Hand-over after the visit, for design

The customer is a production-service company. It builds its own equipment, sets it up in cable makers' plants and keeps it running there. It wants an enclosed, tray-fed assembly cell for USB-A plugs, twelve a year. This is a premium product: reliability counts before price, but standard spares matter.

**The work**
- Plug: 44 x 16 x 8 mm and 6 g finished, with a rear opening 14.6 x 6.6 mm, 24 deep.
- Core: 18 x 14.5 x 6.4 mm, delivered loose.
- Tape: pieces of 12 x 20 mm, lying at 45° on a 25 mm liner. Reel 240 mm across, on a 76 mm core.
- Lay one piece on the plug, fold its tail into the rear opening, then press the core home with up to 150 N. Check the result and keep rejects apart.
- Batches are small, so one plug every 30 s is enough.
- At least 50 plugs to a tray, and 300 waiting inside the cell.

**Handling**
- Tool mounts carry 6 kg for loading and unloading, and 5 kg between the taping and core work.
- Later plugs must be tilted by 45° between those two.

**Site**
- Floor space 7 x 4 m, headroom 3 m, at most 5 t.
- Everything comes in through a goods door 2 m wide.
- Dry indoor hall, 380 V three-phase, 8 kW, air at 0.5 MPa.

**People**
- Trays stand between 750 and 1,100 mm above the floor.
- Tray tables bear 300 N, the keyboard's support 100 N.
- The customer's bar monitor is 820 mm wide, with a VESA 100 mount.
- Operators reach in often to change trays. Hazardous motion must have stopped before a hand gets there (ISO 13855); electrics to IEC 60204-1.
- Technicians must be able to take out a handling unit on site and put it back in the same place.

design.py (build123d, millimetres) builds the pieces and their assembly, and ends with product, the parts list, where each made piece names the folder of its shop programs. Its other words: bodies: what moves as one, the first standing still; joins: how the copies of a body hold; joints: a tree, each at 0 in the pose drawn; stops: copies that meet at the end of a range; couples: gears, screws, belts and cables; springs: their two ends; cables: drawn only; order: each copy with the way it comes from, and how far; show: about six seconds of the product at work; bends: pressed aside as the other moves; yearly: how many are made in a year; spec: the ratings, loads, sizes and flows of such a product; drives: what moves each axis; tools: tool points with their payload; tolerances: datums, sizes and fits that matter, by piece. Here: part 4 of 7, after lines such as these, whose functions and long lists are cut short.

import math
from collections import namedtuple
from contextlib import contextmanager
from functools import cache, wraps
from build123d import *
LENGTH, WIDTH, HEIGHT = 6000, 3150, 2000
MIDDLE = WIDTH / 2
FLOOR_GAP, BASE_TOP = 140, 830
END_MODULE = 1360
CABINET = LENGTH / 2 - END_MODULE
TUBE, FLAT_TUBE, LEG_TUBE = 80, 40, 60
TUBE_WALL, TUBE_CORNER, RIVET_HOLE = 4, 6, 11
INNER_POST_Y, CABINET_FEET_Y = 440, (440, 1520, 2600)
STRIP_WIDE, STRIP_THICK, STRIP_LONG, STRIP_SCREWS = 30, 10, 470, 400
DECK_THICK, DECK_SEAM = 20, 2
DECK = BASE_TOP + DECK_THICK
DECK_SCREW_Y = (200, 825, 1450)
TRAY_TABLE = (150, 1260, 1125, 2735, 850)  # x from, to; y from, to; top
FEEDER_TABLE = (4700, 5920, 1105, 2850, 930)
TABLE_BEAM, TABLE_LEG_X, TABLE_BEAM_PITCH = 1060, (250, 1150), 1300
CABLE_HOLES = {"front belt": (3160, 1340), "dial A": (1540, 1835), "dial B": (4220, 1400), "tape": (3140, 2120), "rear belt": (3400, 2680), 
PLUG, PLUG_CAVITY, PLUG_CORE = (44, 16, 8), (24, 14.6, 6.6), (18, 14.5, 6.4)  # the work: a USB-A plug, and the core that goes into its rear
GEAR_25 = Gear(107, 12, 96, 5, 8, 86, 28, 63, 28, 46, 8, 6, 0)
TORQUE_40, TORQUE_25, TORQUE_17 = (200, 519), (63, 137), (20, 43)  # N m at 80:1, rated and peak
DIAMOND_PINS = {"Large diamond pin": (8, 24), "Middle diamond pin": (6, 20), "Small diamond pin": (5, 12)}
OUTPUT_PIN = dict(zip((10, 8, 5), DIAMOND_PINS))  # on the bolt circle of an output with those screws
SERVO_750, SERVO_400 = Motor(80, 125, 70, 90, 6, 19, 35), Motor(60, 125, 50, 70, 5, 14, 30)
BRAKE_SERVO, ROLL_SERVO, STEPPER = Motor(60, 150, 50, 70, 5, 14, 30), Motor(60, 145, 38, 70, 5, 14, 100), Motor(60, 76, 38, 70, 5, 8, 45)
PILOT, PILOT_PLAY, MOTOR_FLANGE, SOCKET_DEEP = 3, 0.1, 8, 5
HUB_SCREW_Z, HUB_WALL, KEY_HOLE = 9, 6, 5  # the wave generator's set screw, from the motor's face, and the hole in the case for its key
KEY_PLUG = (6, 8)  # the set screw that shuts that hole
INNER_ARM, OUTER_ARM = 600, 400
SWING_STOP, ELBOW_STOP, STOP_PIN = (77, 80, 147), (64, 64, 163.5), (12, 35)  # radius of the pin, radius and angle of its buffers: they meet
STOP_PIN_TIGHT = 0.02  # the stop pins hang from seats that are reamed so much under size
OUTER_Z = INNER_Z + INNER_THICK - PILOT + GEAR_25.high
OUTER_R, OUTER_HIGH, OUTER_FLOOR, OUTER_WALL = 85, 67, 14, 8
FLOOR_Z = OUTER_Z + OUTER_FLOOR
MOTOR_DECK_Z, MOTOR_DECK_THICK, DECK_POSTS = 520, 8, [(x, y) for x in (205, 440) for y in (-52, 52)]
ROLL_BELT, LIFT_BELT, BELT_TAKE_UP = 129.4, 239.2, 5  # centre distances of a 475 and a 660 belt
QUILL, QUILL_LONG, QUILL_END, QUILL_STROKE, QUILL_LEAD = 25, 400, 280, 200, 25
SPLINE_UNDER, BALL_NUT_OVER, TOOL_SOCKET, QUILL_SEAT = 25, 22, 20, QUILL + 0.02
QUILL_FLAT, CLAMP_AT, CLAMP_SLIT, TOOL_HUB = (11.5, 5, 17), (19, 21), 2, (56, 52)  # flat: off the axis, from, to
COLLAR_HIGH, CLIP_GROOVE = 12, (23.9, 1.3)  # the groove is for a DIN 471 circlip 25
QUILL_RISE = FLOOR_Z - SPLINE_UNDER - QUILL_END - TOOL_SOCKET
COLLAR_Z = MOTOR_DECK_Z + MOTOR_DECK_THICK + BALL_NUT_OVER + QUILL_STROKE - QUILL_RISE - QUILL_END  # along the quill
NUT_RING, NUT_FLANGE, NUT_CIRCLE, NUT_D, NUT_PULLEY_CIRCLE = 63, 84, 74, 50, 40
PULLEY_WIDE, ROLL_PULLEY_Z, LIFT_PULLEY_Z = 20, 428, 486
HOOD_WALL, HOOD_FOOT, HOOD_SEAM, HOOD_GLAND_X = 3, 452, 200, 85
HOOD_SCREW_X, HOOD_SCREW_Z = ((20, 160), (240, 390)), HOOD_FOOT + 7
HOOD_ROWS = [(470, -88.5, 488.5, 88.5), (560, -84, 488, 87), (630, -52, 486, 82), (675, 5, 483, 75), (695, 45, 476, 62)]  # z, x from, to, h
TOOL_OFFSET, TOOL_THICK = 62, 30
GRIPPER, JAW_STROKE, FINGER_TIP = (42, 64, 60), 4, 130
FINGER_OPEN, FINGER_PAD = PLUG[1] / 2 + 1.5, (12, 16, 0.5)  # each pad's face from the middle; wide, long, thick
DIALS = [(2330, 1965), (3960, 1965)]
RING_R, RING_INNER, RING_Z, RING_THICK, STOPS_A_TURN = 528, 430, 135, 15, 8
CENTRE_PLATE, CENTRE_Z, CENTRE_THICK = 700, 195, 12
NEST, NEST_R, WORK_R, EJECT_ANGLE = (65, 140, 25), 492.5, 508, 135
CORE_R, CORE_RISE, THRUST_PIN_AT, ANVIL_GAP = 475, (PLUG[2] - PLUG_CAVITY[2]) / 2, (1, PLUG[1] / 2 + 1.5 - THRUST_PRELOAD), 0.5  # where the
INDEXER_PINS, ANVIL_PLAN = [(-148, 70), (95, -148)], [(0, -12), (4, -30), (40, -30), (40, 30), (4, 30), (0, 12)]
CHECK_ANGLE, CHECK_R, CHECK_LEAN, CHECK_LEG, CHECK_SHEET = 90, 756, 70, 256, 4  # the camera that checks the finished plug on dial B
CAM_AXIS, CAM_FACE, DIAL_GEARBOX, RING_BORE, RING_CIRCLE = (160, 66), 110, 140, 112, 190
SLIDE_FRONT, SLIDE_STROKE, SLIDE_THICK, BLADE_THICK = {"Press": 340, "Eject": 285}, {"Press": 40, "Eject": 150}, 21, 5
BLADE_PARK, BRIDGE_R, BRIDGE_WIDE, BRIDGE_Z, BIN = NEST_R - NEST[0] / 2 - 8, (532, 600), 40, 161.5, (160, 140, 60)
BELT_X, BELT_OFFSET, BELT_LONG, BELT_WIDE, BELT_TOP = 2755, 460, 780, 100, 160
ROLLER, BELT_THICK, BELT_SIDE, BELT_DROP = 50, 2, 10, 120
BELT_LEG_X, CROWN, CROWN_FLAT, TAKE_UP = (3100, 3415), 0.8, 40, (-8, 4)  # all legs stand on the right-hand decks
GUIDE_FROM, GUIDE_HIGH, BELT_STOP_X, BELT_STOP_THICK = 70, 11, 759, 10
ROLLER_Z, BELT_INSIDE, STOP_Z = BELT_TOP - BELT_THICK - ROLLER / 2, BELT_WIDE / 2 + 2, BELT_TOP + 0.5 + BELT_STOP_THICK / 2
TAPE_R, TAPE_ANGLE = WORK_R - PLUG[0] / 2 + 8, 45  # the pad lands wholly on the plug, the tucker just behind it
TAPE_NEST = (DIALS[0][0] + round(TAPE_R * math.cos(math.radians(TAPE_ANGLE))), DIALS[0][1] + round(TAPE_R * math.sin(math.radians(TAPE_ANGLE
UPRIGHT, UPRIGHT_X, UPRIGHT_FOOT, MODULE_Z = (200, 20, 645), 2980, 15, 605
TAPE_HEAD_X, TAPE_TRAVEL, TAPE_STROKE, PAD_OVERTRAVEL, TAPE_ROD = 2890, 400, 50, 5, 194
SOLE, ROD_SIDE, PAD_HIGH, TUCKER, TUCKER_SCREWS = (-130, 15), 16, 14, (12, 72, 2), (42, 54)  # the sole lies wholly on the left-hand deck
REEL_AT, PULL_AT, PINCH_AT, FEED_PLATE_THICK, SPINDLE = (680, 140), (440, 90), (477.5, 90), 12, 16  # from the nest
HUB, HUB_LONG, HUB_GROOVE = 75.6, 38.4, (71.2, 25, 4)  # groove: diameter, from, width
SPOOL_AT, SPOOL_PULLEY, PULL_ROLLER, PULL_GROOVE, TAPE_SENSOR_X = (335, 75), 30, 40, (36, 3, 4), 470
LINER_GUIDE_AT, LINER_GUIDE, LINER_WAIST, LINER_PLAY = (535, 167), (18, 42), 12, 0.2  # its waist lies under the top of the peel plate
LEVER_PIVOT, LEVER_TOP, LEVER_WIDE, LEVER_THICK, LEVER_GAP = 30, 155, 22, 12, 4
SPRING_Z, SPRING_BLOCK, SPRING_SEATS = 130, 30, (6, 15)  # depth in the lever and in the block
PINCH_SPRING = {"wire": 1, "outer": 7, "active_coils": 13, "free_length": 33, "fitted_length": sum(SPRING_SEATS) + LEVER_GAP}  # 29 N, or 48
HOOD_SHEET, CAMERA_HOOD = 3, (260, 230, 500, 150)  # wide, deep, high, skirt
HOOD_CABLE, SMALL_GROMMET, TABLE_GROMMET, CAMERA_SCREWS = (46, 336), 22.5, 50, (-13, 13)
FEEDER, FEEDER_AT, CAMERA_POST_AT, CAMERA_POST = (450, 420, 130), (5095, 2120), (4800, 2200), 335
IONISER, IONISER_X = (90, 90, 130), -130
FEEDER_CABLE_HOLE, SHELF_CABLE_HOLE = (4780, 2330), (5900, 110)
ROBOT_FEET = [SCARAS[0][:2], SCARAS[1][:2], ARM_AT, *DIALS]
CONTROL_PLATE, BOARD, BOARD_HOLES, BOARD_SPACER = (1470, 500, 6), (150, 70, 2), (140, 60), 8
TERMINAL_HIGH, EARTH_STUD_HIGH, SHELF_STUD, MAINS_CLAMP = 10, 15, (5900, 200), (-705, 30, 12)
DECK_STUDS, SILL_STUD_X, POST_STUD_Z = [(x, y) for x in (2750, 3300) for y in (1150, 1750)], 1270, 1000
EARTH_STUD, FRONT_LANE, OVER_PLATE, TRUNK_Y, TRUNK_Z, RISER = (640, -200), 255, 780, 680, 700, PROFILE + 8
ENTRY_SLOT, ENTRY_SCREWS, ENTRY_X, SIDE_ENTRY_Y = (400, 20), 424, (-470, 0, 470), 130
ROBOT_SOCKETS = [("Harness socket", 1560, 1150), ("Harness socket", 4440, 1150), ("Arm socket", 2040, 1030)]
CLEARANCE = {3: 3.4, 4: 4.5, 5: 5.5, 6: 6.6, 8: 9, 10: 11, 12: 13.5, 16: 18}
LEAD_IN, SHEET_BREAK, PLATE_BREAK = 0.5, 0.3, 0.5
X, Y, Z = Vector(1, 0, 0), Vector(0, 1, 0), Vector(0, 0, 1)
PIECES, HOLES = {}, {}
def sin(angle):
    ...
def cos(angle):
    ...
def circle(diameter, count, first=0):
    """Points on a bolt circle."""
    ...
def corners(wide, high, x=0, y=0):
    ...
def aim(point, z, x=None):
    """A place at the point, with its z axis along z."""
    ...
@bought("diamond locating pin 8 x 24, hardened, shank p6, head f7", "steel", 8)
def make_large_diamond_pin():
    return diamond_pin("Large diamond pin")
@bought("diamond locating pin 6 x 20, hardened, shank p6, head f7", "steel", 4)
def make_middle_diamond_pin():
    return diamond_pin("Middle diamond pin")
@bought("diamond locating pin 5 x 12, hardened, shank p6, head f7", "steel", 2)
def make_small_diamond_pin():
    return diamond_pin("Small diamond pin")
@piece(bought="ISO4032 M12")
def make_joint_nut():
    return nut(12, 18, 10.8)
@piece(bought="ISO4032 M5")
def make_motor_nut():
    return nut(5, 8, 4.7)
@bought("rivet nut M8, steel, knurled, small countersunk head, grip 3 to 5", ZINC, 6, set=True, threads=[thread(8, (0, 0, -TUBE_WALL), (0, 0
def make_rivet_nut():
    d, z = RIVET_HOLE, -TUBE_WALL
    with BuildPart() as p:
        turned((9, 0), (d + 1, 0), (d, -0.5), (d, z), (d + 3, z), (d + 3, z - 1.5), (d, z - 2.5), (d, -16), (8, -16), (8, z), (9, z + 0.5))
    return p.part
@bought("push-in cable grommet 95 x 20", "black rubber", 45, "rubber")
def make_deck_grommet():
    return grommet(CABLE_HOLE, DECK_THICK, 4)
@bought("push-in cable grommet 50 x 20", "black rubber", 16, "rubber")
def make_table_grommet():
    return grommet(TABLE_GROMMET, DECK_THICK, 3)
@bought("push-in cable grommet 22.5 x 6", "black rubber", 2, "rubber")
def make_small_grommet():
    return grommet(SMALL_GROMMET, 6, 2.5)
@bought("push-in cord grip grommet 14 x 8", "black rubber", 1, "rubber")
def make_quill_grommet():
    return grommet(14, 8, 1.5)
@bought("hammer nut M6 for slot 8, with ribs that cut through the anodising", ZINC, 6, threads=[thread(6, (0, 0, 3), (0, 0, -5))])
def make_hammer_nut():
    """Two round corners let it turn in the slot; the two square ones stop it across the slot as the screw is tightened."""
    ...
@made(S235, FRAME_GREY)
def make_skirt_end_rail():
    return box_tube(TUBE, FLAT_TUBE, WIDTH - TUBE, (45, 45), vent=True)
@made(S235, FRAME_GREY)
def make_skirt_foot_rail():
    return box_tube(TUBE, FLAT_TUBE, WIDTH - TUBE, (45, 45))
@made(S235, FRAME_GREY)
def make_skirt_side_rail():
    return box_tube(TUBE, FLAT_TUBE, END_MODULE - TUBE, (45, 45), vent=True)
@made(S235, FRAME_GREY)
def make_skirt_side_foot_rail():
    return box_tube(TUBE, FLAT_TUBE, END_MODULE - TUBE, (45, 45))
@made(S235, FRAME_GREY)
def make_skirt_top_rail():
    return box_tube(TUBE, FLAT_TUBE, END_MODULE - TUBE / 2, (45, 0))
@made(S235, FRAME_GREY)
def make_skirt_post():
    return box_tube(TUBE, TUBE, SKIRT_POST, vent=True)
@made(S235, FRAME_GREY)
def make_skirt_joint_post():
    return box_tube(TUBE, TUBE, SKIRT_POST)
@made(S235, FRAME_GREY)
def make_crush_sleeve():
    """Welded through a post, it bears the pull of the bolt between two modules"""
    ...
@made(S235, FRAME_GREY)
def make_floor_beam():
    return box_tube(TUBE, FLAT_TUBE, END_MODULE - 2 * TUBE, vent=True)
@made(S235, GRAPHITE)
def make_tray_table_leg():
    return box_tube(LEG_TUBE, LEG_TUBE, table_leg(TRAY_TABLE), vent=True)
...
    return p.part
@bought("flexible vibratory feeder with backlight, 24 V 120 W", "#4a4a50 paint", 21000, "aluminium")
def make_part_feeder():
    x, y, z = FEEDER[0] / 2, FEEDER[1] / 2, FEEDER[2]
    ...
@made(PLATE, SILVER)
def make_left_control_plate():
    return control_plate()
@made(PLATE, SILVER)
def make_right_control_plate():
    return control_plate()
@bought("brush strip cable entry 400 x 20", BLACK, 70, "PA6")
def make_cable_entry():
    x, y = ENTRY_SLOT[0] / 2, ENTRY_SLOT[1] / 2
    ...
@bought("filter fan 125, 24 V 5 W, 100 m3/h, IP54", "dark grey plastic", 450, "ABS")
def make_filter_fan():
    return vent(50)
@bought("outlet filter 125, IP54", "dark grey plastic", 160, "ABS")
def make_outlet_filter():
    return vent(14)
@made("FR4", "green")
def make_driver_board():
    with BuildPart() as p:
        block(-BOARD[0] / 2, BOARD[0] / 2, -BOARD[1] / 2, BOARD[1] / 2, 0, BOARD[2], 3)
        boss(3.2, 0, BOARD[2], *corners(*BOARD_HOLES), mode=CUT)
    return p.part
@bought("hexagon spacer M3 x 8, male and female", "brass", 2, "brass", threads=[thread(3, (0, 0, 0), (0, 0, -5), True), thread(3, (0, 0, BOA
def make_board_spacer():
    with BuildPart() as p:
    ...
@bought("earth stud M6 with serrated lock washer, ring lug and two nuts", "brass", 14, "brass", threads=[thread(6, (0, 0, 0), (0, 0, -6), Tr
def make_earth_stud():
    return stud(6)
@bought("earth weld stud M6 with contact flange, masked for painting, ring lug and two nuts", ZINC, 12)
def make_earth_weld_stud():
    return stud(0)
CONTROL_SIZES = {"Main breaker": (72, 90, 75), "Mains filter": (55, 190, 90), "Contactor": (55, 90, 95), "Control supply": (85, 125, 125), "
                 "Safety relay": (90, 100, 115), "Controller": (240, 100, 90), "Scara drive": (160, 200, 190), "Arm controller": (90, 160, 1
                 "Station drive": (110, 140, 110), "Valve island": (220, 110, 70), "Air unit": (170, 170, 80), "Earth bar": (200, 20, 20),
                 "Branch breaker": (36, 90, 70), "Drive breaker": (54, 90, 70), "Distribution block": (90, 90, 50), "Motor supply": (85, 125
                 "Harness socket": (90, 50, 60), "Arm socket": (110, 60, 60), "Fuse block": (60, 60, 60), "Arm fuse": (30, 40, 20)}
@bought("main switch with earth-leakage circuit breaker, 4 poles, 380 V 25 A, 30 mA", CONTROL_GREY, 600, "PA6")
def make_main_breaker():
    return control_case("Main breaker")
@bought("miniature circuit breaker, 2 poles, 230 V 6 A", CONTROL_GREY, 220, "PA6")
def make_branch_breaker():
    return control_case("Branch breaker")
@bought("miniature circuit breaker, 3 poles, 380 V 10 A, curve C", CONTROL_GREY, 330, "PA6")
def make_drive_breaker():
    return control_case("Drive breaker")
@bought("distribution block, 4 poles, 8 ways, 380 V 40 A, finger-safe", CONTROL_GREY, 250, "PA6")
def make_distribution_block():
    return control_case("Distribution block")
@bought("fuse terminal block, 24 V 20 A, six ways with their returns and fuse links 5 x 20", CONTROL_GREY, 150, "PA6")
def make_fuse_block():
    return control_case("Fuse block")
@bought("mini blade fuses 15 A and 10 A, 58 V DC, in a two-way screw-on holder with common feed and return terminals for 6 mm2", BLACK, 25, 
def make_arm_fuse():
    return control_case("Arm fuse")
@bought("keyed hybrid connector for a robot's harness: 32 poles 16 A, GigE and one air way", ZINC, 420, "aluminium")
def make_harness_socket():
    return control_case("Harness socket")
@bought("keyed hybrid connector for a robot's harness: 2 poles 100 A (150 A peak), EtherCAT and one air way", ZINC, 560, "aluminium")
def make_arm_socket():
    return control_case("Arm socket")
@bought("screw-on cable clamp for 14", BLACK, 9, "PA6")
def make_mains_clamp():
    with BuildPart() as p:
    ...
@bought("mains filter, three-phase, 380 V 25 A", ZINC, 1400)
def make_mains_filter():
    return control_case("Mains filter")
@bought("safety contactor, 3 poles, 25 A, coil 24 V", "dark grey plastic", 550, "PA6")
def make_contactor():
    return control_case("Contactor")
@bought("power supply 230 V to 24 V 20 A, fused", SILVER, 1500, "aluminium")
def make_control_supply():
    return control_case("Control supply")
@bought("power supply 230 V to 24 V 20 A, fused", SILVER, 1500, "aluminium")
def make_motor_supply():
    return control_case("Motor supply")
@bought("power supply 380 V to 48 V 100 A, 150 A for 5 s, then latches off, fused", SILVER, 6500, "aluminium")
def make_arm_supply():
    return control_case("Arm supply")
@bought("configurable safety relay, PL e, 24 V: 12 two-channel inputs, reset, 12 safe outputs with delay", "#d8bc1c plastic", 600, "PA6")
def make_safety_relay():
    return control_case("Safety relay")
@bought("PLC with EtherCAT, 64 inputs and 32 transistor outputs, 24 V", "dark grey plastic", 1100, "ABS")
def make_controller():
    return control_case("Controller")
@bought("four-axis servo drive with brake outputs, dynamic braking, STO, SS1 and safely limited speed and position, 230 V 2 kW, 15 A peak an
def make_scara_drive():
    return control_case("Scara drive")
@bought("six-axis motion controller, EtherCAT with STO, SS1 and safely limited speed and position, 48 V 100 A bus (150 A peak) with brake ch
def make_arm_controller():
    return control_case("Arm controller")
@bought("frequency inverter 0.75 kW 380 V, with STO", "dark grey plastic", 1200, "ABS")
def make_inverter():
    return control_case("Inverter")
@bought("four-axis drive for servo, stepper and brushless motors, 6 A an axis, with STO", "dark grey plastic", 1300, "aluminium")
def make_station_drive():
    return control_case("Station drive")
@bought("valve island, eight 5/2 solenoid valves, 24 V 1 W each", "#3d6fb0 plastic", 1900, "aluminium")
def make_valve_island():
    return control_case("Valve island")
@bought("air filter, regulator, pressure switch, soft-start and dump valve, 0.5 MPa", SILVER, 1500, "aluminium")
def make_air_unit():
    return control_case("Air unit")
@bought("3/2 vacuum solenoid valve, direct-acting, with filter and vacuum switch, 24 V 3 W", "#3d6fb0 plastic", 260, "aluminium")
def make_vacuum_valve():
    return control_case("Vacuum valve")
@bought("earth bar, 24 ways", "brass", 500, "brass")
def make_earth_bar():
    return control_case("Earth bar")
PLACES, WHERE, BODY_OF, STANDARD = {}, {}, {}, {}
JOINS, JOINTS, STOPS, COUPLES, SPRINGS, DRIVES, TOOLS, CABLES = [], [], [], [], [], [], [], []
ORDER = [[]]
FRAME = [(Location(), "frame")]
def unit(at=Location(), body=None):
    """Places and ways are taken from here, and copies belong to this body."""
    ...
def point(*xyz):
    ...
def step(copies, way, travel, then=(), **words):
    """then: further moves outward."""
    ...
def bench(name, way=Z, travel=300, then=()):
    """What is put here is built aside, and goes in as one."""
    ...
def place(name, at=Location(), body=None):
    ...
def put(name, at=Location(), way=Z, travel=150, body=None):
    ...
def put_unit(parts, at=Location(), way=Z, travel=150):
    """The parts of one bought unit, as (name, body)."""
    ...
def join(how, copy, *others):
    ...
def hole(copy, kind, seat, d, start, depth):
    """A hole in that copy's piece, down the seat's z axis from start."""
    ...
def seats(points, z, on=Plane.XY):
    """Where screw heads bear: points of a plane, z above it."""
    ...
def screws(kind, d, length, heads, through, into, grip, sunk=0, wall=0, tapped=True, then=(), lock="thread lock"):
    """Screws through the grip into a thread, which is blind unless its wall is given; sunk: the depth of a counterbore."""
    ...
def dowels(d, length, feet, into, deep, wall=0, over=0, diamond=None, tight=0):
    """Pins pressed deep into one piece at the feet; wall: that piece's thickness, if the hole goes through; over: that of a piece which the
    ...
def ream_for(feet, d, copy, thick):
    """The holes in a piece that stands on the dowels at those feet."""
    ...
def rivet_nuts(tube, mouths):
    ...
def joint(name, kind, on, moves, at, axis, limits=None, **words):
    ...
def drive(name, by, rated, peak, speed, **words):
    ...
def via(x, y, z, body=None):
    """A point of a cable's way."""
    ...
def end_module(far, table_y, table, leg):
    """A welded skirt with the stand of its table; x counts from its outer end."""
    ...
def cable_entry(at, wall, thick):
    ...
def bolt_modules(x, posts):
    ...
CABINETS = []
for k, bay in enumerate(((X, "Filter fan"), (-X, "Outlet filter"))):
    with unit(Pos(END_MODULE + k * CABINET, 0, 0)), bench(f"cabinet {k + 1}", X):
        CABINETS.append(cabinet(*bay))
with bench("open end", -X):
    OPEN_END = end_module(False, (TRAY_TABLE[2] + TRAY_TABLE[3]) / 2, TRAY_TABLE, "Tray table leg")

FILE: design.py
with unit(Pos(LENGTH, WIDTH, 0) * Rot(Z=180)), bench("far end", -X):
    FAR_END = end_module(True, WIDTH - (FEEDER_TABLE[2] + FEEDER_TABLE[3]) / 2, FEEDER_TABLE, "Feeder table leg")

# ---- 2. Controls, on a plate behind each front panel
def earth_stud(at, plate, thick):
    hole(plate, "tap", at, 6, 0, thick)
    put("Earth stud", at, Z, 10)


CONTROL_FACES, CONTROLS = [], {}
CONTROL_ROWS = [
    [("Main breaker", -640, 110), ("Mains filter", -545, 80), ("Contactor", -460, 110), ("Contactor", -390, 110), ("Control supply", -640, -120), ("Safety relay", -530, -130),
     ("Controller", -350, -130), ("Scara drive", -220, 80), ("Arm supply", -30, 80), ("Arm controller", 120, 80), ("Inverter", 250, 80), ("Earth bar", 450, -150), ("Fuse block", -425, -8),
     ("Branch breaker", 380, 110), ("Branch breaker", 450, 110), ("Branch breaker", 520, 110), ("Distribution block", 630, 110), *[("Drive breaker", 50 + 60 * k, -140) for k in range(5)]],
    [("Inverter", 250, 80), ("Scara drive", 480, 80), ("Station drive", -560, 80), ("Valve island", -250, 110), ("Air unit", -250, -120), ("Motor supply", -560, -130), ("Vacuum valve", 130, -120)]]
BOARD_AT = [(-90, -150), (10, 110)]
for k, (name, module) in enumerate(zip(("Left control plate", "Right control plate"), CABINETS)):
    face = Plane((END_MODULE + (k + 0.5) * CABINET, INNER_POST_Y - TUBE / 2 + TUBE_CORNER - CONTROL_PLATE[2], (FLOOR_GAP + BASE_TOP) / 2), X, -Y)
    CONTROL_FACES.append(face)
    with bench(name, -Y, 100, [Z * 700]), unit(face.location):
        plate = put(name)
        for part, x, y in CONTROL_ROWS[k]:
            copy = put(part, Pos(x, y))
            CONTROLS[copy] = (face, x, y, *CONTROL_SIZES[part])
            screws("Button", 5, 10, seats([(x, y + v * (CONTROL_SIZES[part][1] / 2 + 9)) for v in (-1, 1)], 3), copy, plate, 3, wall=CONTROL_PLATE[2])
        earth_stud(Pos(*EARTH_STUD), plate, CONTROL_PLATE[2])
        for x in ENTRY_X:
            cable_entry(Pos(x, OVER_PLATE - face.origin.Z), plate, CONTROL_PLATE[2])
        if k == 0:
            screws("Button", 5, 10, [Pos(MAINS_CLAMP[0] + 20, MAINS_CLAMP[1], 3)], put("Mains clamp", Pos(MAINS_CLAMP[:2])), plate, 3, wall=CONTROL_PLATE[2])
        spots = corners(*BOARD_HOLES, *BOARD_AT[k])
        spacers = [place("Board spacer", Pos(*spot)) for spot in spots]
        step(spacers, Z, 10)
        for spot in spots:
            hole(plate, "tap", Pos(*spot), 3, 0, CONTROL_PLATE[2])
        board = put("Driver board", Pos(*BOARD_AT[k], BOARD_SPACER))
        CONTROLS[board] = (face, *BOARD_AT[k], BOARD[0], BOARD[1], BOARD_SPACER + BOARD[2] + TERMINAL_HIGH)
        screws("Cap", 3, 6, seats(spots, BOARD_SPACER + BOARD[2]), [], spacers, BOARD[2], tapped=False)
    for side in (1, -1):
        spots = [(side * (TUBE + STRIP_WIDE / 2 - CABINET / 2), v * STRIP_SCREWS / 2) for v in (-1, 1)]
        screws("Button", 6, 16, seats(spots, 0, face), plate, module["strips"][side, INNER_POST_Y], CONTROL_PLATE[2], wall=STRIP_THICK)

for x, posts in ((END_MODULE, CABINETS[0]["posts"]), (LENGTH / 2, CABINETS[1]["posts"]), (LENGTH - END_MODULE, FAR_END["posts"][::-1])):
    bolt_modules(x, posts)


# ---- 3. Decks and tables
def screw_on(name, top, tubes):
    """A plate, screwed into rivet nuts at the spots of each (tube, spots)."""
    nuts = [copy for tube, spots in tubes for copy in rivet_nuts(tube, seats(spots, top - DECK_THICK))]
    plate = put(name, Pos(0, 0, top - DECK_THICK))
    screws("Countersunk", 8, 35, seats([spot for _, spots in tubes for spot in spots], top), plate, nuts, DECK_THICK, tapped=False)
    return plate


DECKS = {}
for column, side in enumerate(("left", "right")):
    for row, front in enumerate(("Front", "Rear")):
        rails = zip(CABINETS[column]["deck rails"], (TUBE / 2, CABINET - TUBE / 2))
        DECKS[column, row] = screw_on(f"{front} {side} deck", DECK, [(rail, [(END_MODULE + column * CABINET + x, WIDTH - y if row else y) for y in DECK_SCREW_Y]) for rail, x in rails])


def deck_at(x, y):
    return DECKS[int(x > LENGTH / 2), int(y > MIDDLE)]


def decks_under(heads):
    return [deck_at(*point(*head.position)[:2]) for head in heads]


for x, y in [*CABLE_HOLES.values(), *ROBOT_FEET]:
    sleeve = place("Deck grommet", aim((x, y, BASE_TOP), -Z))
    step([sleeve], -Z, 40, [-Z * 900])
    join("press", sleeve, deck_at(x, y))
for x, y in DECK_STUDS:
    hole(deck_at(x, y), "blind tap", aim((x, y, BASE_TOP), -Z), 6, 0, 9)
    step([place("Earth stud", aim((x, y, BASE_TOP), -Z))], -Z, 40, [-Z * 900])
SOCKETS = []
for name, x, y in ROBOT_SOCKETS:  # each robot unplugs under the deck, and its leads come up through the deck's hole with it
    with unit(aim((x, y, BASE_TOP), -Z, X)):
        socket, (_, high, deep) = place(name), CONTROL_SIZES[name]
        step([socket], Z, 40, [Z * 900])
        screws("Button", 5, 10, seats([(0, v * (high / 2 + 9)) for v in (-1, 1)], 3), socket, deck_at(x, y), 3, then=[Z * 900])
        SOCKETS.append((x, y, BASE_TOP - deep))

TABLES = []
for name, table, module, sign in (("Tray table", TRAY_TABLE, OPEN_END, 1), ("Feeder table", FEEDER_TABLE, FAR_END, -1)):
    spots = lambda side: [(x if sign > 0 else LENGTH - x, (table[2] + table[3] + side * TABLE_BEAM_PITCH) / 2) for x in TABLE_LEG_X]
    TABLES.append(screw_on(name, table[4], [(beam, spots(side)) for beam, side in zip(module["beams"], (-sign, sign))]))
join("press", put("Table grommet", Pos(*FEEDER_CABLE_HOLE, FEEDER_TABLE[4]), Z, 30), TABLES[1])


def deck_pins(spots):
    """Two dowels in the deck, for a foot that goes back to the same place."""
    feet = seats(spots, 0)
    dowels(8, 24, feet, decks_under(feet)[0], 12, wall=DECK_THICK)
    return feet


def bolt_down(d, length, spots, thick, foot, then=()):
    """Screws through a foot into the deck."""
    heads = seats(spots, thick)
    screws("Cap", d, length, heads, foot, decks_under(heads), thick, wall=DECK_THICK, then=then)


def bolt_from_below(d, length, spots, part, plate=None):
    """Screws up through the deck or a table, on whose top z is 0."""
    for x, y in spots:
        screws("Cap", d, length, [aim((x, y, -DECK_THICK), -Z)], plate or deck_at(*point(x, y, 0)[:2]), part, DECK_THICK, then=[-Z * 800])


def set_screw(d, length, tip, outward, hub, wall, over=0, past=1):
    """A set screw whose tip bears there; over: its way in through a case; past: the thread beyond its tip."""
    name, top = f"Set screw M{d}x{length}, thread lock", aim(Vector(tip) + outward * length, outward)
    PIECES.setdefault(name, {"bought": f"ISO4026 M{d}x{length}"})
    STANDARD[name] = ("Set", d, length)
    hole(hub, "tap", top, d, length - wall, wall + past)
    step([place(name, top, BODY_OF[hub])], outward, wall + over + 2)


# ---- 4. Dials
def radial_slide(plate, name, angle, kind, speed):
    """A twin rod cylinder under the centre plate, with its blade."""
    stroke = SLIDE_STROKE[kind]
    with unit(Rot(Z=angle) * Pos(SLIDE_FRONT[kind], 0, CENTRE_Z)):
        body, rods = put_unit([(f"{kind} cylinder", None), (f"{kind} rods", name)], way=-Z)
        screws("Countersunk", 5, 20, seats([(-12, 0), (-stroke - 36, 0)], CENTRE_THICK), plate, body, CENTRE_THICK)
        pusher = put(f"{kind} blade", Pos(0, 0, -SLIDE_THICK - BLADE_THICK), -Z, body=name)
        screws("Button", 4, 10, [aim((6, y, -SLIDE_THICK - BLADE_THICK), -Z) for y in (-7, 7)], pusher, rods, BLADE_THICK)
        joint(name, "slide", "frame", name, (0, 0, -SLIDE_THICK / 2), X, (0, stroke))
        drive(name, [body, rods], 200, 200, speed)
        return [[via(-stroke - back, y, -SLIDE_THICK / 2) for back in (75, 50)] for y in (12, 0, -12)]


CORE_TRAVEL = WORK_R - PLUG[0] / 2 + PLUG_CAVITY[0] - PLUG_CORE[0] / 2 - CORE_R
CORE_SPARE = CORE_R - PLUG_CORE[0] / 2 - NEST_R + NEST[0] / 2  # back to the mouth of its channel


def work_in(nest, state):
    """A plug on the floor of a nest; its core is still missing ("bare"), lies behind it ("set"), is the "next" to be pressed, or is "home"."""
    plug = put("Usb plug", Pos(WORK_R, 0), Z, 20)
    join("rests", plug, nest)
    if state == "set":
        join("rests", put("Plug core", Pos(CORE_R, 0, CORE_RISE), Z, 20), nest)
    if state == "next":
        core = put("Plug core", Pos(CORE_R, 0, CORE_RISE), Z, 20, "core")
        joint("core", "slide", BODY_OF[nest], "core", (CORE_R, 0, PLUG[2] / 2), -X, (-CORE_TRAVEL, CORE_SPARE), lifts_off=True)
        STOPS.append({"joint": "core", "at": -CORE_TRAVEL, "between": [core, plug]})
    if state == "home":
        join("rests", put("Plug core", Pos(CORE_R + CORE_TRAVEL, 0, CORE_RISE), -X, 60), plug)


def dial(name, plate_name, slides, loaded):
    cam, feet = name + " cam", deck_pins(INDEXER_PINS)
    with bench(name + " indexer"):
        housing, turret, camshaft = put_unit([("Indexer", None), ("Indexer turret", name), ("Indexer cam", cam)])
        motor, shaft = put_unit([("Dial motor", None), ("Dial motor shaft", cam)], way=X)
        join("press", shaft, camshaft)  # a keyed sliding fit
        screws("Cap", 8, 160, seats(corners(80, 70), CAM_FACE + DIAL_GEARBOX, CAMSHAFT), motor, housing, DIAL_GEARBOX)
    ream_for(feet[:1], 8, housing, 18)
    bolt_down(12, 35, [(-135, -135), (135, -135), (-135, 110), (132, 80)], 18, housing)
    pin = Pos(*circle(RING_CIRCLE, 1, 30)[0], RING_Z)
    dowels(8, 24, [pin], turret, 12)
    with unit(body=name):
        ring = put("Dial ring", Pos(0, 0, RING_Z))
        hole(ring, "ream", pin, 8, -RING_THICK, RING_THICK)
        screws("Cap", 10, 30, seats(circle(RING_CIRCLE, 6), RING_Z + RING_THICK), ring, turret, RING_THICK)
        stations = [Rot(Z=360 * k / STOPS_A_TURN) * Pos(NEST_R, 0, RING_Z + RING_THICK) for k in range(STOPS_A_TURN)]
        pins = [station * Pos(0, y) for station in stations for y in (-32, 32)]
        dowels(6, 20, pins, ring, 10, wall=RING_THICK)
        nests = [place("Nest", station) for station in stations]
        step(nests, Z, 30)
        for k, (nest, station) in enumerate(zip(nests, stations)):
            for pin in pins[2 * k:2 * k + 2]:
                hole(nest, "ream", pin, 6, -NEST[2], NEST[2])
            screws("Cap", 6, 30, [station * Pos(0, y, NEST[2] - 7) for y in (-52, 52)], nest, ring, NEST[2] - 7, 7, wall=RING_THICK)
            seat = station * Pos(*THRUST_PIN_AT, NEST[2] - PLUG[2])
            hole(nest, "blind ream", seat, 6, 0, 8)
            join("press", put("Thrust pin", seat, Z, 20), nest)
            if k in loaded:
                with unit(station * Pos(-NEST_R, 0, NEST[2] - PLUG[2])):
                    work_in(nest, loaded[k])
    with bench(plate_name):
        plate = put(plate_name, Pos(0, 0, CENTRE_Z))
        ports = [radial_slide(plate, *slide) for slide in slides]
    screws("Countersunk", 8, 25, seats(circle(74, 6), CENTRE_Z + CENTRE_THICK), plate, housing, CENTRE_THICK)
    with unit(Rot(Z=slides[0][1]) * Pos(WORK_R + PLUG[0] / 2 + ANVIL_GAP, 0)):
        bolt_from_below(8, 40, [(20, y) for y in (-16, 16)], put("Anvil"))
    joint(name, "hinge", "frame", name, (0, 0, RING_Z), Z)
    joint(cam, "hinge", "frame", cam, CAMSHAFT.origin, X)
    COUPLES.append({"follows": cam, "drive": name, "ratio": STOPS_A_TURN, "between": [camshaft, turret], "unit": True})  # the cam indexes in 270 degrees and dwells in 90
    drive(name, [motor, shaft], 120, 250, 52, brake=True)
    return ports


with unit(Pos(*DIALS[0], DECK)):
    FOLD_PORT, = dial("dial A", "Left centre plate", [("fold", 0, "Press", 50)], dict.fromkeys(range(5), "bare"))
with unit(Pos(*DIALS[1], DECK)):
    INSERT_PORT, EJECT_PORT = dial("dial B", "Right centre plate", [("insert", 45, "Press", 50), ("eject", EJECT_ANGLE, "Eject", 200)],
                                   {0: "next", **dict.fromkeys((1, 3, 4, 5), "home"), 6: "set", 7: "set"})


# ---- 5. Belts and stations
def bearing(kind, at, way, fixed, moving):
    """Both rings, pressed on the journal of one piece."""
    inner, _ = put_unit([(f"{kind} bearing inner", BODY_OF[moving]), (f"{kind} bearing outer", fixed)], at, way, 60)
    join("press", inner, moving)


def part_sensor(at, wall, thick):
    """It is screwed through a wall from the face at, and looks out of the other."""
    hole(wall, "tap", at, 4, 0, thick)
    put("Part sensor", at, Plane(at).z_dir, 15)


def conveyor(name, leg_x, stopped=False):
    idler, side, far = name + " idler", ROLLER_AXIS.location, ROLLER_AXIS.location * Pos(BELT_LONG, 0)
    with bench(name):
        axle = put("Idle axle", far)
        rollers = [put("Drive roller", side, body=name), put("Idle roller", far, Y, body=idler)]
        for s in (1, -1):
            _, outer = put_unit([("Roller bearing inner", None), ("Roller bearing outer", idler)], far * Pos(0, 0, s * (BELT_WIDE / 2 - 4) - 4), -Y * s, 60)
            join("press", outer, rollers[1])
        for s in (1, -1):
            bearing("Roller", side * Pos(0, 0, s * (BELT_INSIDE + 4) - 4), -Y * s, "frame", rollers[0])
        plates = [put("Belt drive side", side * Pos(0, 0, BELT_INSIDE), -Y)]
        bed = put("Belt bed", Pos(0, 0, ROLLER_Z + ROLLER / 2 - 10), Y)
        legs = [put("Belt leg", Pos(x, 0), -Z) for x in leg_x]
        belt = put("Conveyor belt", side, Y)
        plates.append(put("Belt idle side", side * Pos(0, 0, -BELT_INSIDE), Y))
        if stopped:
            stop = put("Belt stop", Pos(BELT_STOP_X, 0, STOP_Z - BELT_STOP_THICK / 2))
            part_sensor(aim((BELT_STOP_X + 10, 0, STOP_Z), X, Y), stop, 10)
        for plate, s in zip(plates, (1, -1)):
            face = lambda x, z: aim((x, -s * (BELT_INSIDE + BELT_SIDE), z), -Y * s)
            screws("Button", 4, 20, [face(x, ROLLER_Z + ROLLER / 2 - 5) for x in (90, BELT_LONG - 90)], plate, bed, BELT_SIDE)
            for leg, x in zip(legs, leg_x):
                screws("Button", 5, 20, [face(x, z) for z in (77, 92)], plate, leg, BELT_SIDE)
            if stopped:
                screws("Button", 4, 20, [face(BELT_STOP_X + x, STOP_Z) for x in (-24, 2)], plate, stop, BELT_SIDE)
            screws("Cap", 4, 40, [aim((BELT_LONG + 35, -s * (BELT_INSIDE + BELT_SIDE / 2), ROLLER_Z), X)], plate, axle, 29, wall=12.5)
        motor, shaft = put_unit([("Belt motor", None), ("Belt motor shaft", name)], side * Pos(0, 0, BELT_INSIDE + BELT_SIDE), -Y)
        screws("Cap", 5, 50, seats(BELT_MOTOR_SCREWS, BELT_INSIDE + BELT_SIDE + 40, ROLLER_AXIS), motor, plates[0], 40, wall=BELT_SIDE)
    for leg, x in zip(legs, leg_x):
        bolt_from_below(8, 40, [(x, y) for y in (-35, -5)], leg)
    joint(name, "hinge", "frame", name, (0, 0, ROLLER_Z), Y)
    joint(idler, "hinge", "frame", idler, (BELT_LONG, 0, ROLLER_Z), Y)
    COUPLES.append({"follows": idler, "drive": name, "between": rollers[::-1], "belt": belt})
    drive(name, [motor, shaft], 5, 7, 460)
    return [via(0, -BELT_INSIDE - BELT_SIDE - out, ROLLER_Z - 24) for out in (135, 95)]


with unit(Pos(BELT_X, DIALS[0][1] - BELT_OFFSET, DECK)):
    FRONT_BELT = conveyor("transfer belt", [x - BELT_X for x in BELT_LEG_X], stopped=True)
with unit(Pos(BELT_X + BELT_LONG, DIALS[0][1] + BELT_OFFSET, DECK) * Rot(Z=180)):
    REAR_BELT = conveyor("reject belt", [BELT_X + BELT_LONG - x for x in BELT_LEG_X])
with unit(Pos(*DIALS[1], DECK) * Rot(Z=EJECT_ANGLE) * Pos(BRIDGE_R[0], 0)):
    post = put("Bridge post")
    bolt_from_below(6, 35, [(10, y) for y in (-12, 12)], post)
    screws("Cap", 4, 16, seats([(10, y) for y in (-14.5, 14.5)], BRIDGE_Z + 9), put("Bridge", Pos(0, 0, BRIDGE_Z)), post, 9)


def tape_head():
    x, head_x = UPRIGHT_X - TAPE_NEST[0], TAPE_HEAD_X - TAPE_NEST[0]
    with bench("tape head"):
        upright = put("Tape upright", aim((x, MODULE_BACK, 0), -Y, X))
        sole = put("Upright foot", Pos(x, MODULE_BACK - UPRIGHT[1] / 2), -Z)
        screws("Countersunk", 8, 35, [aim((x + u, MODULE_BACK - UPRIGHT[1] / 2, 0), -Z) for u in (-84, -42, 0)], sole, upright, UPRIGHT_FOOT)
        module, carriage = place("Tape module", Pos(0, 0, MODULE_Z)), place("Module carriage", Pos(head_x, 0, MODULE_Z), "tape traverse")
        step([module, carriage], Y, 100)
        screws("Cap", 6, 30, [aim((u, MODULE_BACK - UPRIGHT[1], z), -Y) for u, z in corners(150, 54, x, MODULE_Z)], upright, module, UPRIGHT[1])
        with unit(Pos(head_x, 0), "tape traverse"):
            with bench("tape press", Y):
                plate = put("Head plate", aim((0, CARRIAGE_FACE + HEAD_PLATE, 0), -Y, X))
                slide, table = put_unit([("Air slide", None), ("Air slide table", "tape press")], way=Y)
                screws("Countersunk", 5, 20, [aim((u, CARRIAGE_FACE, z), -Y) for u, z in corners(44, 70, 0, SLIDE_TOP - 55)], plate, slide, HEAD_PLATE)
                foot = TABLE_END_Z - TAPE_ROD
                with unit(Pos(0, 0, foot) * Rot(Z=TAPE_ANGLE), "tape press"), bench("vacuum rod", -Z, 150):  # square to the nest
                    rod, port = put("Vacuum rod"), aim((ROD_SIDE / 2, 0, 28), X)
                    hole(rod, "drill", Rot(X=180), 4.2, 0, 34)
                    hole(rod, "blind tap", Rot(X=180), 5, 0, 8)
                    hole(rod, "blind tap", port, 5, 0, 6)
                    pad = put("Vacuum pad", way=-Z, travel=20)
                    TOOLS.append({"on": pad, "at": point(0, 0, -PAD_HIGH), "payload_kg": 0.05})  # the pad holds 0.1 at the blower's 9 kPa
                    put("Tube fitting", port, X, 20)
                    behind = Plane((-ROD_SIDE / 2, 0, 0), -Y, -X)
                    screws("Cap", 3, 8, seats([(0, z) for z in TUCKER_SCREWS], TUCKER[2], behind), put("Tucker", behind.location, -X, 20), rod, TUCKER[2])
                screws("Cap", 4, 20, seats([(-5, 0), (5, 0)], TABLE_END_Z + 10), table, rod, 10)
            screws("Cap", 5, 20, [aim((u, CARRIAGE_FACE + HEAD_PLATE, z), Y) for u, z in corners(60, 44, 0, MODULE_Z)], plate, carriage, HEAD_PLATE)
            joint("tape traverse", "slide", "frame", "tape traverse", (0, CARRIAGE_FACE, MODULE_Z), X, (-head_x, TAPE_TRAVEL - head_x))
            joint("tape press", "slide", "tape traverse", "tape press", (0, -20, SLIDE_TOP - 50), -Z, (0, TAPE_STROKE))
    bolt_down(10, 30, corners(SOLE[1] - SOLE[0] - 36, 64, x + sum(SOLE) / 2, MODULE_BACK - UPRIGHT[1] / 2), UPRIGHT_FOOT, sole, then=[Z * 250, X * 700])
    drive("tape traverse", [module, carriage], 170, 500, 500)
    drive("tape press", [slide, table], 100, 100, 100)


FEED_PLANE = Plane((0, FEED_FACE, 0), X, -Y)  # z looks away from the tape


def toward(at, y=0):
    """A place y before the feed plate's face, looking toward the tape."""
    return FEED_PLANE.location * Pos(*at, -y) * Rot(X=180)


def pinch_lever(plate, pull):
    """A spring presses the pinch roller on the pull roller; the spring's block stops the lever when the nip is 1.5 open."""
    name, x = "pinch lever", PINCH_AT[0]
    pivot, axis, block_x = toward((x, LEVER_PIVOT)), toward(PINCH_AT, LEVER_THICK), x + LEVER_WIDE / 2 + LEVER_GAP
    with unit(body=name), bench(name, Y):
        spindle = put("Spindle", axis)
        wheel, _ = put_unit([("Pinch roller", "pinch roller"), ("Pinch bush", "pinch roller")], axis, -Y)
        lever = put("Pinch lever", pivot * Rot(Z=180), -Y)
        screws("Countersunk", 8, 25, seats([PINCH_AT], 0, FEED_PLANE), lever, spindle, LEVER_THICK)
    ream_for([pivot], 10, lever, LEVER_THICK)
    hole(plate, "tap", pivot, 8, 0, FEED_PLATE_THICK)
    put("Lever screw", pivot, Y, 30)
    line = Plane((block_x, FEED_FACE + LEVER_THICK / 2, SPRING_Z), Y, X).location
    ends = [line * Pos(0, 0, z) for z in (-LEVER_GAP - SPRING_SEATS[0], SPRING_SEATS[1])]
    spring, stop = put("Pinch spring", ends[0], X, 30), put("Spring block", toward((block_x, SPRING_Z)), X, 30)
    hole(lever, "drill", line, PINCH_SPRING["outer"] + 0.5, LEVER_GAP, SPRING_SEATS[0])
    hole(stop, "drill", line * Rot(X=180), PINCH_SPRING["outer"] + 0.5, 0, SPRING_SEATS[1])
    screws("Cap", 4, 20, seats([(block_x + 22, SPRING_Z + v) for v in (-9, 9)], FEED_PLATE_THICK, FEED_PLANE), plate, stop, FEED_PLATE_THICK, wall=LEVER_THICK)
    SPRINGS.append({"copy": spring, "from": [name, point(*ends[0].position)], "to": ["frame", point(*ends[1].position)]})
    corner = block_x - x, SPRING_Z + SPRING_BLOCK / 2 - LEVER_PIVOT
    swing = round(math.degrees(math.atan2(*corner) - math.asin(LEVER_WIDE / 2 / math.hypot(*corner))), 2)
    joint(name, "hinge", "frame", name, pivot.position, Y, (0, swing))
    joint("pinch roller", "hinge", name, "pinch roller", axis.position, Y)
    STOPS.extend({"joint": name, "at": at, "between": pair} for at, pair in ((0, [wheel, pull]), (swing, [lever, stop])))
    COUPLES.append({"follows": "pinch roller", "drive": "tape feed", "between": [wheel, pull], "friction": True})

def tape_feeder():
    with bench("tape feeder"):
        plate = put("Feed plate", FEED_PLANE.location)
        peel = put("Peel plate", FEED_PLANE.location, Y)
        screws("Cap", 4, 20, seats([(TAPE_TRAVEL + u, PEEL_TOP - 6) for u in (30, 75)], FEED_PLATE_THICK, FEED_PLANE), plate, peel, FEED_PLATE_THICK)
        screws("Cap", 6, 20, seats([LINER_GUIDE_AT], FEED_PLATE_THICK, FEED_PLANE), plate, put("Liner guide", toward(LINER_GUIDE_AT), Y), FEED_PLATE_THICK)
        seat = toward(PULL_AT, -FEED_PLATE_THICK)
        motor, rotor = put_unit([("Feed motor", None), ("Feed rotor", "tape feed")], seat, -Y)
        with unit(seat):
            screw_motor(STEPPER, motor, plate, 16, FEED_PLATE_THICK)
            pull = put("Pull roller", Pos(0, 0, FEED_PLATE_THICK + 2), body="tape feed")
            set_screw(5, 12, (STEPPER.shaft / 2 - 0.5, 0, STEPPER.reach - 14), X, pull, 16.5)
        pinch_lever(plate, pull)
        part_sensor(aim((TAPE_SENSOR_X, 0, PEEL_TOP - 12), -Z), peel, 12)  # it sees each piece of tape through the liner, and stops the feed
        wheels = {}
        for name, at, body in (("Liner spool", SPOOL_AT, "take-up"), ("Reel hub", REEL_AT, "reel")):
            with bench(body, Y):
                spindle = put("Spindle", toward(at))
                if body == "reel":
                    put("Drag washer", toward(at) * Pos(0, 0, 38), -Y)
                wheels[body] = put(name, toward(at), -Y, body=body)
            screws("Cap", 8, 25, seats([at], FEED_PLATE_THICK, FEED_PLANE), plate, spindle, FEED_PLATE_THICK)
            joint(body, "hinge", "frame", body, toward(at).position, Y)
        slope = math.degrees(math.atan2(PULL_AT[1] - SPOOL_AT[1], PULL_AT[0] - SPOOL_AT[0]))
        belt = place("Spool belt", toward(SPOOL_AT, 2 + PULL_GROOVE[1] + PULL_GROOVE[2] / 2) * Rot(Z=-slope))
        ORDER[-1].append({"put": [belt], "in_place": "wound"})  # it stretches over the spool's flange
        ring = put("Hub ring", toward(REEL_AT, HUB_GROOVE[1] + HUB_GROOVE[2] / 2), Y, 30, "reel")
        join("press", put("Tape reel", toward(REEL_AT, -FEED_FACE - TAPE_HALF), Y, body="reel"), ring)
    bolt_from_below(6, 35, [(u, FEED_FACE - FEED_PLATE_THICK / 2) for u in (TAPE_TRAVEL + 15, REEL_AT[0])], plate)
    joint("tape feed", "hinge", "frame", "tape feed", seat.position, Y)
    COUPLES.append({"follows": "take-up", "drive": "tape feed", "between": [wheels["take-up"], pull], "belt": belt})
    drive("tape feed", [motor, rotor], 1.2, 1.2, 290)


def screw_motor(m, motor, into, length, wall=0):
    screws("Cap", m.screw, length, [aim((x, y, -MOTOR_FLANGE), -Z) for x, y in circle(m.circle, 4, 45)], motor, into, MOTOR_FLANGE, wall=wall)


def hang_camera(at, under, thick):
    """A camera that looks down from the face z = 0 of a plate."""
    camera, heads = put("Camera", at, -Z, 100), [at * Pos(0, y, thick) for y in CAMERA_SCREWS]
    for head in heads:
        hole(under, "clear", head, CLEARANCE[4], 0, thick + LEAD_IN)
    screws("Cap", 4, 10 * round((thick + 8) / 10), heads, [], camera, thick)


with unit(Pos(*TAPE_NEST, DECK)):
    tape_feeder()
    tape_head()
x, y = BELT_X - 55, DIALS[0][1] + BELT_OFFSET
waste_bin = place("Waste bin", Pos(x, y, DECK))
step([waste_bin], Y, 400, [Z * 600])
join("rests", waste_bin, deck_at(x, y))
CHECK_AT = Pos(*DIALS[1], DECK) * Rot(Z=CHECK_ANGLE) * Pos(CHECK_R, 0)
CHECK_CAMERA = Pos(0, 0, 2 * CHECK_SHEET) * Rot(Y=CHECK_LEAN) * Pos(23 - CHECK_LEG, 0, -2 * CHECK_SHEET)
with unit(CHECK_AT):
    with bench("check camera"):
        bracket = put("Camera bracket")
        hang_camera(CHECK_CAMERA, bracket, CHECK_SHEET)
    bolt_down(8, 20, [(38, y) for y in (-40, 40)], CHECK_SHEET, bracket)
with unit(Pos(DIALS[0][0], DIALS[0][1] + WORK_R, DECK)):
    inside = CAMERA_HOOD[1] / 2 + HOOD_SHEET
    with bench("camera hood"):
        hood = put("Camera hood", Pos(0, 0, CAMERA_HOOD[2]) * Rot(Y=180))
        join("press", put("Small grommet", aim((HOOD_CABLE[0], inside + HOOD_SHEET, HOOD_CABLE[1]), Y), Y, 20), hood)
        post = put("Hood post", Pos(0, inside - 20), -Z, 500)
        screws("Button", 6, 16, [aim((0, inside + HOOD_SHEET, z), Y) for z in (250, 450)], hood, post, HOOD_SHEET)
        hang_camera(Pos(0, 0, CAMERA_HOOD[2] - HOOD_SHEET), hood, HOOD_SHEET)
    bolt_down(8, 20, [(x, CAMERA_HOOD[1] / 2 + 32) for x in (-90, 90)], HOOD_SHEET, hood)
    bolt_from_below(8, 40, [(v, inside - 20 + v) for v in (-10, 10)], post)
with unit(Pos(*FEEDER_AT, FEEDER_TABLE[4])):
    bolt_from_below(8, 40, corners(360, 330), put("Part feeder"), TABLES[1])
with unit(Pos(*CAMERA_POST_AT, FEEDER_TABLE[4])):
    with bench("camera stand"):
        post, bar = put("Camera post"), put("Camera bar", Pos(0, 0, CAMERA_POST))
        screws("Cap", 6, 35, seats([(-10, -10), (10, 10)], CAMERA_POST + 20), bar, post, 20)
        ioniser = put("Ioniser", Pos(IONISER_X, 0, CAMERA_POST), -Z)
        screws("Cap", 5, 30, seats([(IONISER_X + 15, y) for y in (-13, 13)], CAMERA_POST + 20), bar, ioniser, 20, lock="nylon patch")  # fitted dry, for the sake of its ABS case
    bolt_from_below(8, 40, [(-10, -10), (10, 10)], post, TABLES[1])
    bolt_from_below(6, 30, [(10, -140), (10, -80)], put("Light controller", Pos(10, -110)), TABLES[1])


# ---- 6. SCARA arms
def screw_flange(g, case, link, length, wall=0):
    screws("Cap", g.screw, length, seats(circle(g.circle, g.count, 180 / g.count), g.thick), case, link, g.thick, wall=wall)


def output_pin(g, at, link, grip):
    """The pin that clocks a link on the output flange of the drive at that place. It is pressed into the bare link, so that no bearing takes the force."""
    name = OUTPUT_PIN[g.out_screw]
    d, length = DIAMOND_PINS[name]
    dowels(d, length, [at * aim((g.out_circle / 2, 0, g.high), -Z, X)], link, length / 2, grip, diamond=name)


def screw_output(g, link, output, grip, length):
    d, pin = DIAMOND_PINS[OUTPUT_PIN[g.out_screw]]
    hole(output, "blind ream", Pos(g.out_circle / 2, 0, g.high), d, 0, pin / 2 + 1)
    screws("Cap", g.out_screw, length, seats(circle(g.out_circle, g.out_count, 180 / g.out_count), g.high + grip), link, output, grip)


def stop_buffers(stop, link, z, wall=0):
    """The end stops of a joint whose axis is z."""
    spots = seats([(stop[1] * cos(stop[2]), side * stop[1] * sin(stop[2])) for side in (-1, 1)], z)
    for spot in spots:
        hole(link, "tap" if wall else "blind tap", spot, 10, 0, wall or 16)
    step([place("Stop buffer", spot, BODY_OF[link]) for spot in spots], Z, 20)


def geared_motor(kind, g, m, name, fixed, moving, ratio):
    """A servo on its reducer, built aside; it goes motor first into its seat. The motor's oil seal, sealant under its flange and a plug in the key hole keep the grease in."""
    rotor_body = name + " rotor"
    with bench(name + " drive", Z, 250):
        case, output, wave = put_unit([(f"{kind} reducer", fixed), (f"{kind} flexspline", moving), (f"{kind} wave generator", rotor_body)])
        with unit(Pos(0, 0, -g.long)):
            motor, rotor = put_unit([(f"{kind} motor", fixed), (f"{kind} rotor", rotor_body)], way=-Z)
            screw_motor(m, motor, case, 16)
            set_screw(4, 6, (m.shaft / 2 - 0.5, 0, HUB_SCREW_Z), X, wave, HUB_WALL + 0.5, (g.body - m.shaft) / 2)
            deep = KEY_PLUG[1] + LEAD_IN  # the plug lies under the case's pilot, and its thread lock seals it
            set_screw(*KEY_PLUG, (g.body / 2 - deep, 0, HUB_SCREW_Z), X, case, deep, past=0)
    joint(rotor_body, "hinge", fixed, rotor_body, (0, 0, 0), Z)
    COUPLES.append({"follows": rotor_body, "drive": name, "ratio": -ratio, "between": [wave, output], "unit": True})
    return case, output, [motor, rotor]


def gripper(name, carrier, plate, thick):
    """A gripper with its fingers, under the face z = 0 of a plate."""
    jaws = [name, name + " second jaw"]
    with bench(name, -Z, 150):
        body, parts = place("Gripper body", body=carrier), [place("Gripper jaw", Rot(Z=180 * k), jaws[k]) for k in (0, 1)]
        step([body, *parts], Z, 100)
        for k, jaw in enumerate(parts):
            with unit(Rot(Z=180 * k), jaws[k]):
                with bench(f"{name} finger {k + 1}", Y, 30):
                    finger = put("Gripper finger", aim((0, 0, 0), -X, Y))
                    join("glue", put("Finger pad", aim((0, FINGER_OPEN + FINGER_PAD[2], -FINGER_TIP), -Y, X), -Y, 10), finger)  # rubber-toughened cyanoacrylate
                screws("Cap", 3, 12, [aim((0, 31, -GRIPPER[2] - z), Y) for z in (7, 15)], finger, jaw, 7)
                joint(jaws[k], "slide", carrier, jaws[k], (0, 20, 8 - GRIPPER[2]), -Y, (0, JAW_STROKE))
    screws("Cap", 5, 5 * round(thick / 5 + 2), seats([(-10, -15), (10, 15)], thick), plate, body, thick)
    COUPLES.append({"follows": jaws[1], "drive": jaws[0], "ratio": 1, "between": parts[::-1], "unit": True})
    drive(name, [body, parts[0]], 120, 120, 50)


def motor_with_pulley(kind, shaft_name, m, name, deck, x, pulley_z):
    """A motor that stands on the motor deck, shaft down."""
    with unit(aim((x, 0, MOTOR_DECK_Z + MOTOR_DECK_THICK), -Z, X)):
        motor, shaft = put_unit([(f"{kind} motor", None), (shaft_name, name)], way=-Z)
        spots = circle(m.circle, 4, 45)
        screws("Cap", m.screw, 25, [aim((u, v, -MOTOR_FLANGE), -Z) for u, v in spots], motor, deck, MOTOR_FLANGE, tapped=False)
        step([place("Motor nut", Pos(u, v, MOTOR_DECK_THICK)) for u, v in spots], Z, 15)
    wheel = put("Motor pulley", Pos(x, 0, pulley_z), -Z, 50, name)
    set_screw(5, 6, (x + m.shaft / 2 - 0.5, 0, pulley_z + PULLEY_WIDE + 6), X, wheel, 7.5)
    joint(name, "hinge", FRAME[-1][1], name, (x, 0, pulley_z), Z)
    return [motor, shaft], wheel


def timing_belt(name, centres, z):
    """It is hooked over the motor's pulley while that is slid in; the large pulley, which has no upper flange, then enters it from below."""
    belt = place(name, Pos(OUTER_ARM - centres, 0, z + PULLEY_WIDE / 2))
    ORDER[-1].append({"put": [belt], "in_place": "wound"})
    return belt


def outer_arm(n):
    """The second link with the quill and both of its drives; x counts from the elbow."""
    lift, roll, nut_body, q = f"{n} lift", f"{n} roll", f"{n} ball nut", Pos(OUTER_ARM, 0)
    tub = put("Outer arm", Pos(0, 0, OUTER_Z))
    dowels(*STOP_PIN, [aim((ELBOW_STOP[0], 0, OUTER_Z), -Z)], tub, OUTER_FLOOR, wall=OUTER_FLOOR, tight=STOP_PIN_TIGHT)
    with unit(aim((0, 0, OUTER_Z), -Z, X)):
        case, output, by = geared_motor("Elbow", GEAR_25, SERVO_400, f"{n} elbow", f"{n} elbow", f"{n} swing", 80)
        screw_flange(GEAR_25, case, tub, 25, OUTER_FLOOR)
    drive(f"{n} elbow", by, *TORQUE_25, 375)
    ring, spline = put_unit([("Spline bearing", None), ("Spline nut", roll)], q * Pos(0, 0, FLOOR_Z))
    screws("Cap", 4, 16, seats(circle(NUT_CIRCLE, 4, 45), FLOOR_Z + 7, Plane(q)), ring, tub, 7, wall=OUTER_FLOOR)
    roll_wheel = put("Roll pulley", q * Pos(0, 0, ROLL_PULLEY_Z), body=roll)
    screws("Cap", 4, 30, seats(circle(NUT_PULLEY_CIRCLE, 4, 45), ROLL_PULLEY_Z + PULLEY_WIDE, Plane(q)), roll_wheel, spline, PULLEY_WIDE)
    posts = [place("Deck post", Pos(x, y, FLOOR_Z)) for x, y in DECK_POSTS]
    step(posts, Z, 100)
    screws("Countersunk", 6, 25, [aim((x, y, OUTER_Z), -Z) for x, y in DECK_POSTS], tub, posts, OUTER_FLOOR)
    plugs = put("Connector block", Pos(HOOD_GLAND_X, 0, FLOOR_Z))
    screws("Cap", 4, 12, seats([(HOOD_GLAND_X, y) for y in (-39, 39)], FLOOR_Z + 4), plugs, tub, 4, wall=OUTER_FLOOR)
    top = MOTOR_DECK_Z + MOTOR_DECK_THICK
    with bench(f"{n} motor deck", Z, 300):
        deck = put("Motor deck", Pos(0, 0, MOTOR_DECK_Z))
        ring, nut, quill = place("Ball nut bearing", q * Pos(0, 0, top)), place("Ball nut", q * Pos(0, 0, top), nut_body), place("Quill", q * Pos(0, 0, QUILL_END), lift)
        step([ring, nut, quill], Z, 300)
        screws("Cap", 4, 16, seats(circle(NUT_CIRCLE, 4, 45), top + 7, Plane(q)), ring, deck, 7, wall=MOTOR_DECK_THICK)
        lift_by, lift_pinion = motor_with_pulley("Lift", "Lift rotor", BRAKE_SERVO, f"{n} lift rotor", deck, OUTER_ARM - LIFT_BELT, LIFT_PULLEY_Z)
        roll_by, roll_pinion = motor_with_pulley("Roll", "Roll motor shaft", ROLL_SERVO, f"{n} roll motor", deck, OUTER_ARM - ROLL_BELT, ROLL_PULLEY_Z)
        lift_belt = timing_belt("Lift belt", LIFT_BELT, LIFT_PULLEY_Z)
        lift_wheel = put("Lift pulley", q * Pos(0, 0, LIFT_PULLEY_Z), -Z, 250, nut_body)
        screws("Cap", 4, 30, [q * aim((x, y, LIFT_PULLEY_Z), -Z) for x, y in circle(NUT_PULLEY_CIRCLE, 4, 45)], lift_wheel, nut, PULLEY_WIDE)
        roll_belt = timing_belt("Roll belt", ROLL_BELT, ROLL_PULLEY_Z)
    screws("Cap", 6, 20, seats(DECK_POSTS, top), deck, posts, MOTOR_DECK_THICK)
    COUPLES.append({"follows": f"{n} lift rotor", "drive": nut_body, "between": [lift_pinion, lift_wheel], "belt": lift_belt})
    COUPLES.append({"follows": f"{n} roll motor", "drive": roll, "between": [roll_pinion, roll_wheel], "belt": roll_belt})
    with unit(q, lift):
        z = QUILL_END + COLLAR_Z
        collar = put("Quill collar", Pos(0, 0, z), Z, 40)
        join("snap", put("Quill circlip", Pos(0, 0, z + COLLAR_HIGH), Z, 20), quill)
        set_screw(6, 8, (QUILL / 2, 0, z + COLLAR_HIGH / 2), X, collar, 10)
        with bench(f"{n} tool", -Z, 60), unit(Pos(0, 0, QUILL_END + TOOL_SOCKET - TOOL_THICK)):
            plate = put("Scara tool plate")
            join("press", put("Quill grommet", Rot(X=180), -Z, 20), plate)
            with unit(Pos(TOOL_OFFSET, 0) * Rot(Z=90)):
                gripper(f"{n} gripper", lift, plate, 12)
            hang_camera(Pos(-TOOL_OFFSET, 0), plate, 12)
        set_screw(6, 12, (-QUILL_FLAT[0], 0, QUILL_END + sum(QUILL_FLAT[1:]) / 2), -X, plate, TOOL_HUB[0] / 2 - QUILL_FLAT[0])
        head = aim((TOOL_HUB[0] / 2, CLAMP_AT[0], QUILL_END + TOOL_SOCKET - TOOL_THICK + CLAMP_AT[1]), X)
        screws("Cap", 6, 45, [head], plate, plate, (TOOL_HUB[0] + CLAMP_SLIT) / 2, wall=(TOOL_HUB[0] - CLAMP_SLIT) / 2)
        join("clamp", plate, quill)
        joint(roll, "hinge", f"{n} elbow", roll, (0, 0, FLOOR_Z), Z, (-360, 360))
        joint(lift, "slide", roll, lift, (0, 0, FLOOR_Z), Z, (QUILL_RISE - QUILL_STROKE, QUILL_RISE))
        STOPS.extend({"joint": lift, "at": at, "between": pair} for at, pair in ((QUILL_RISE - QUILL_STROKE, [collar, nut]), (QUILL_RISE, [plate, spline])))
        joint(nut_body, "hinge", f"{n} elbow", nut_body, (0, 0, top), Z)
        TOOLS.append({"on": quill, "at": point(0, 0, QUILL_END), "payload_kg": 6})
    COUPLES.append({"follows": nut_body, "drive": lift, "ratio": -360 / QUILL_LEAD, "between": [nut, quill], "unit": True})
    drive(lift, lift_by, 500, 1500, 600, brake=True, **{"with": roll})
    drive(roll, roll_by, 7, 20, 720, brake=True)
    with bench(f"{n} rear hood", Z, 400):
        hoods, gland = [put("Rear hood")], Pos(HOOD_GLAND_X, 0, HOOD_ROWS[-1][0] + 1)
        put("Conduit gland", gland, Z, 30)
        put("Gland nut", gland * Pos(0, 0, -10), -Z, 260)
    hoods.append(put("Front hood", travel=400))
    for hood, xs in zip(hoods, HOOD_SCREW_X):
        for side in (-1, 1):
            screws("Button", 4, 12, [aim((x, side * HOOD_ROWS[0][3], HOOD_SCREW_Z), Y * side) for x in xs], hood, tub, HOOD_ROWS[0][3] - OUTER_R, wall=OUTER_WALL)
    return output
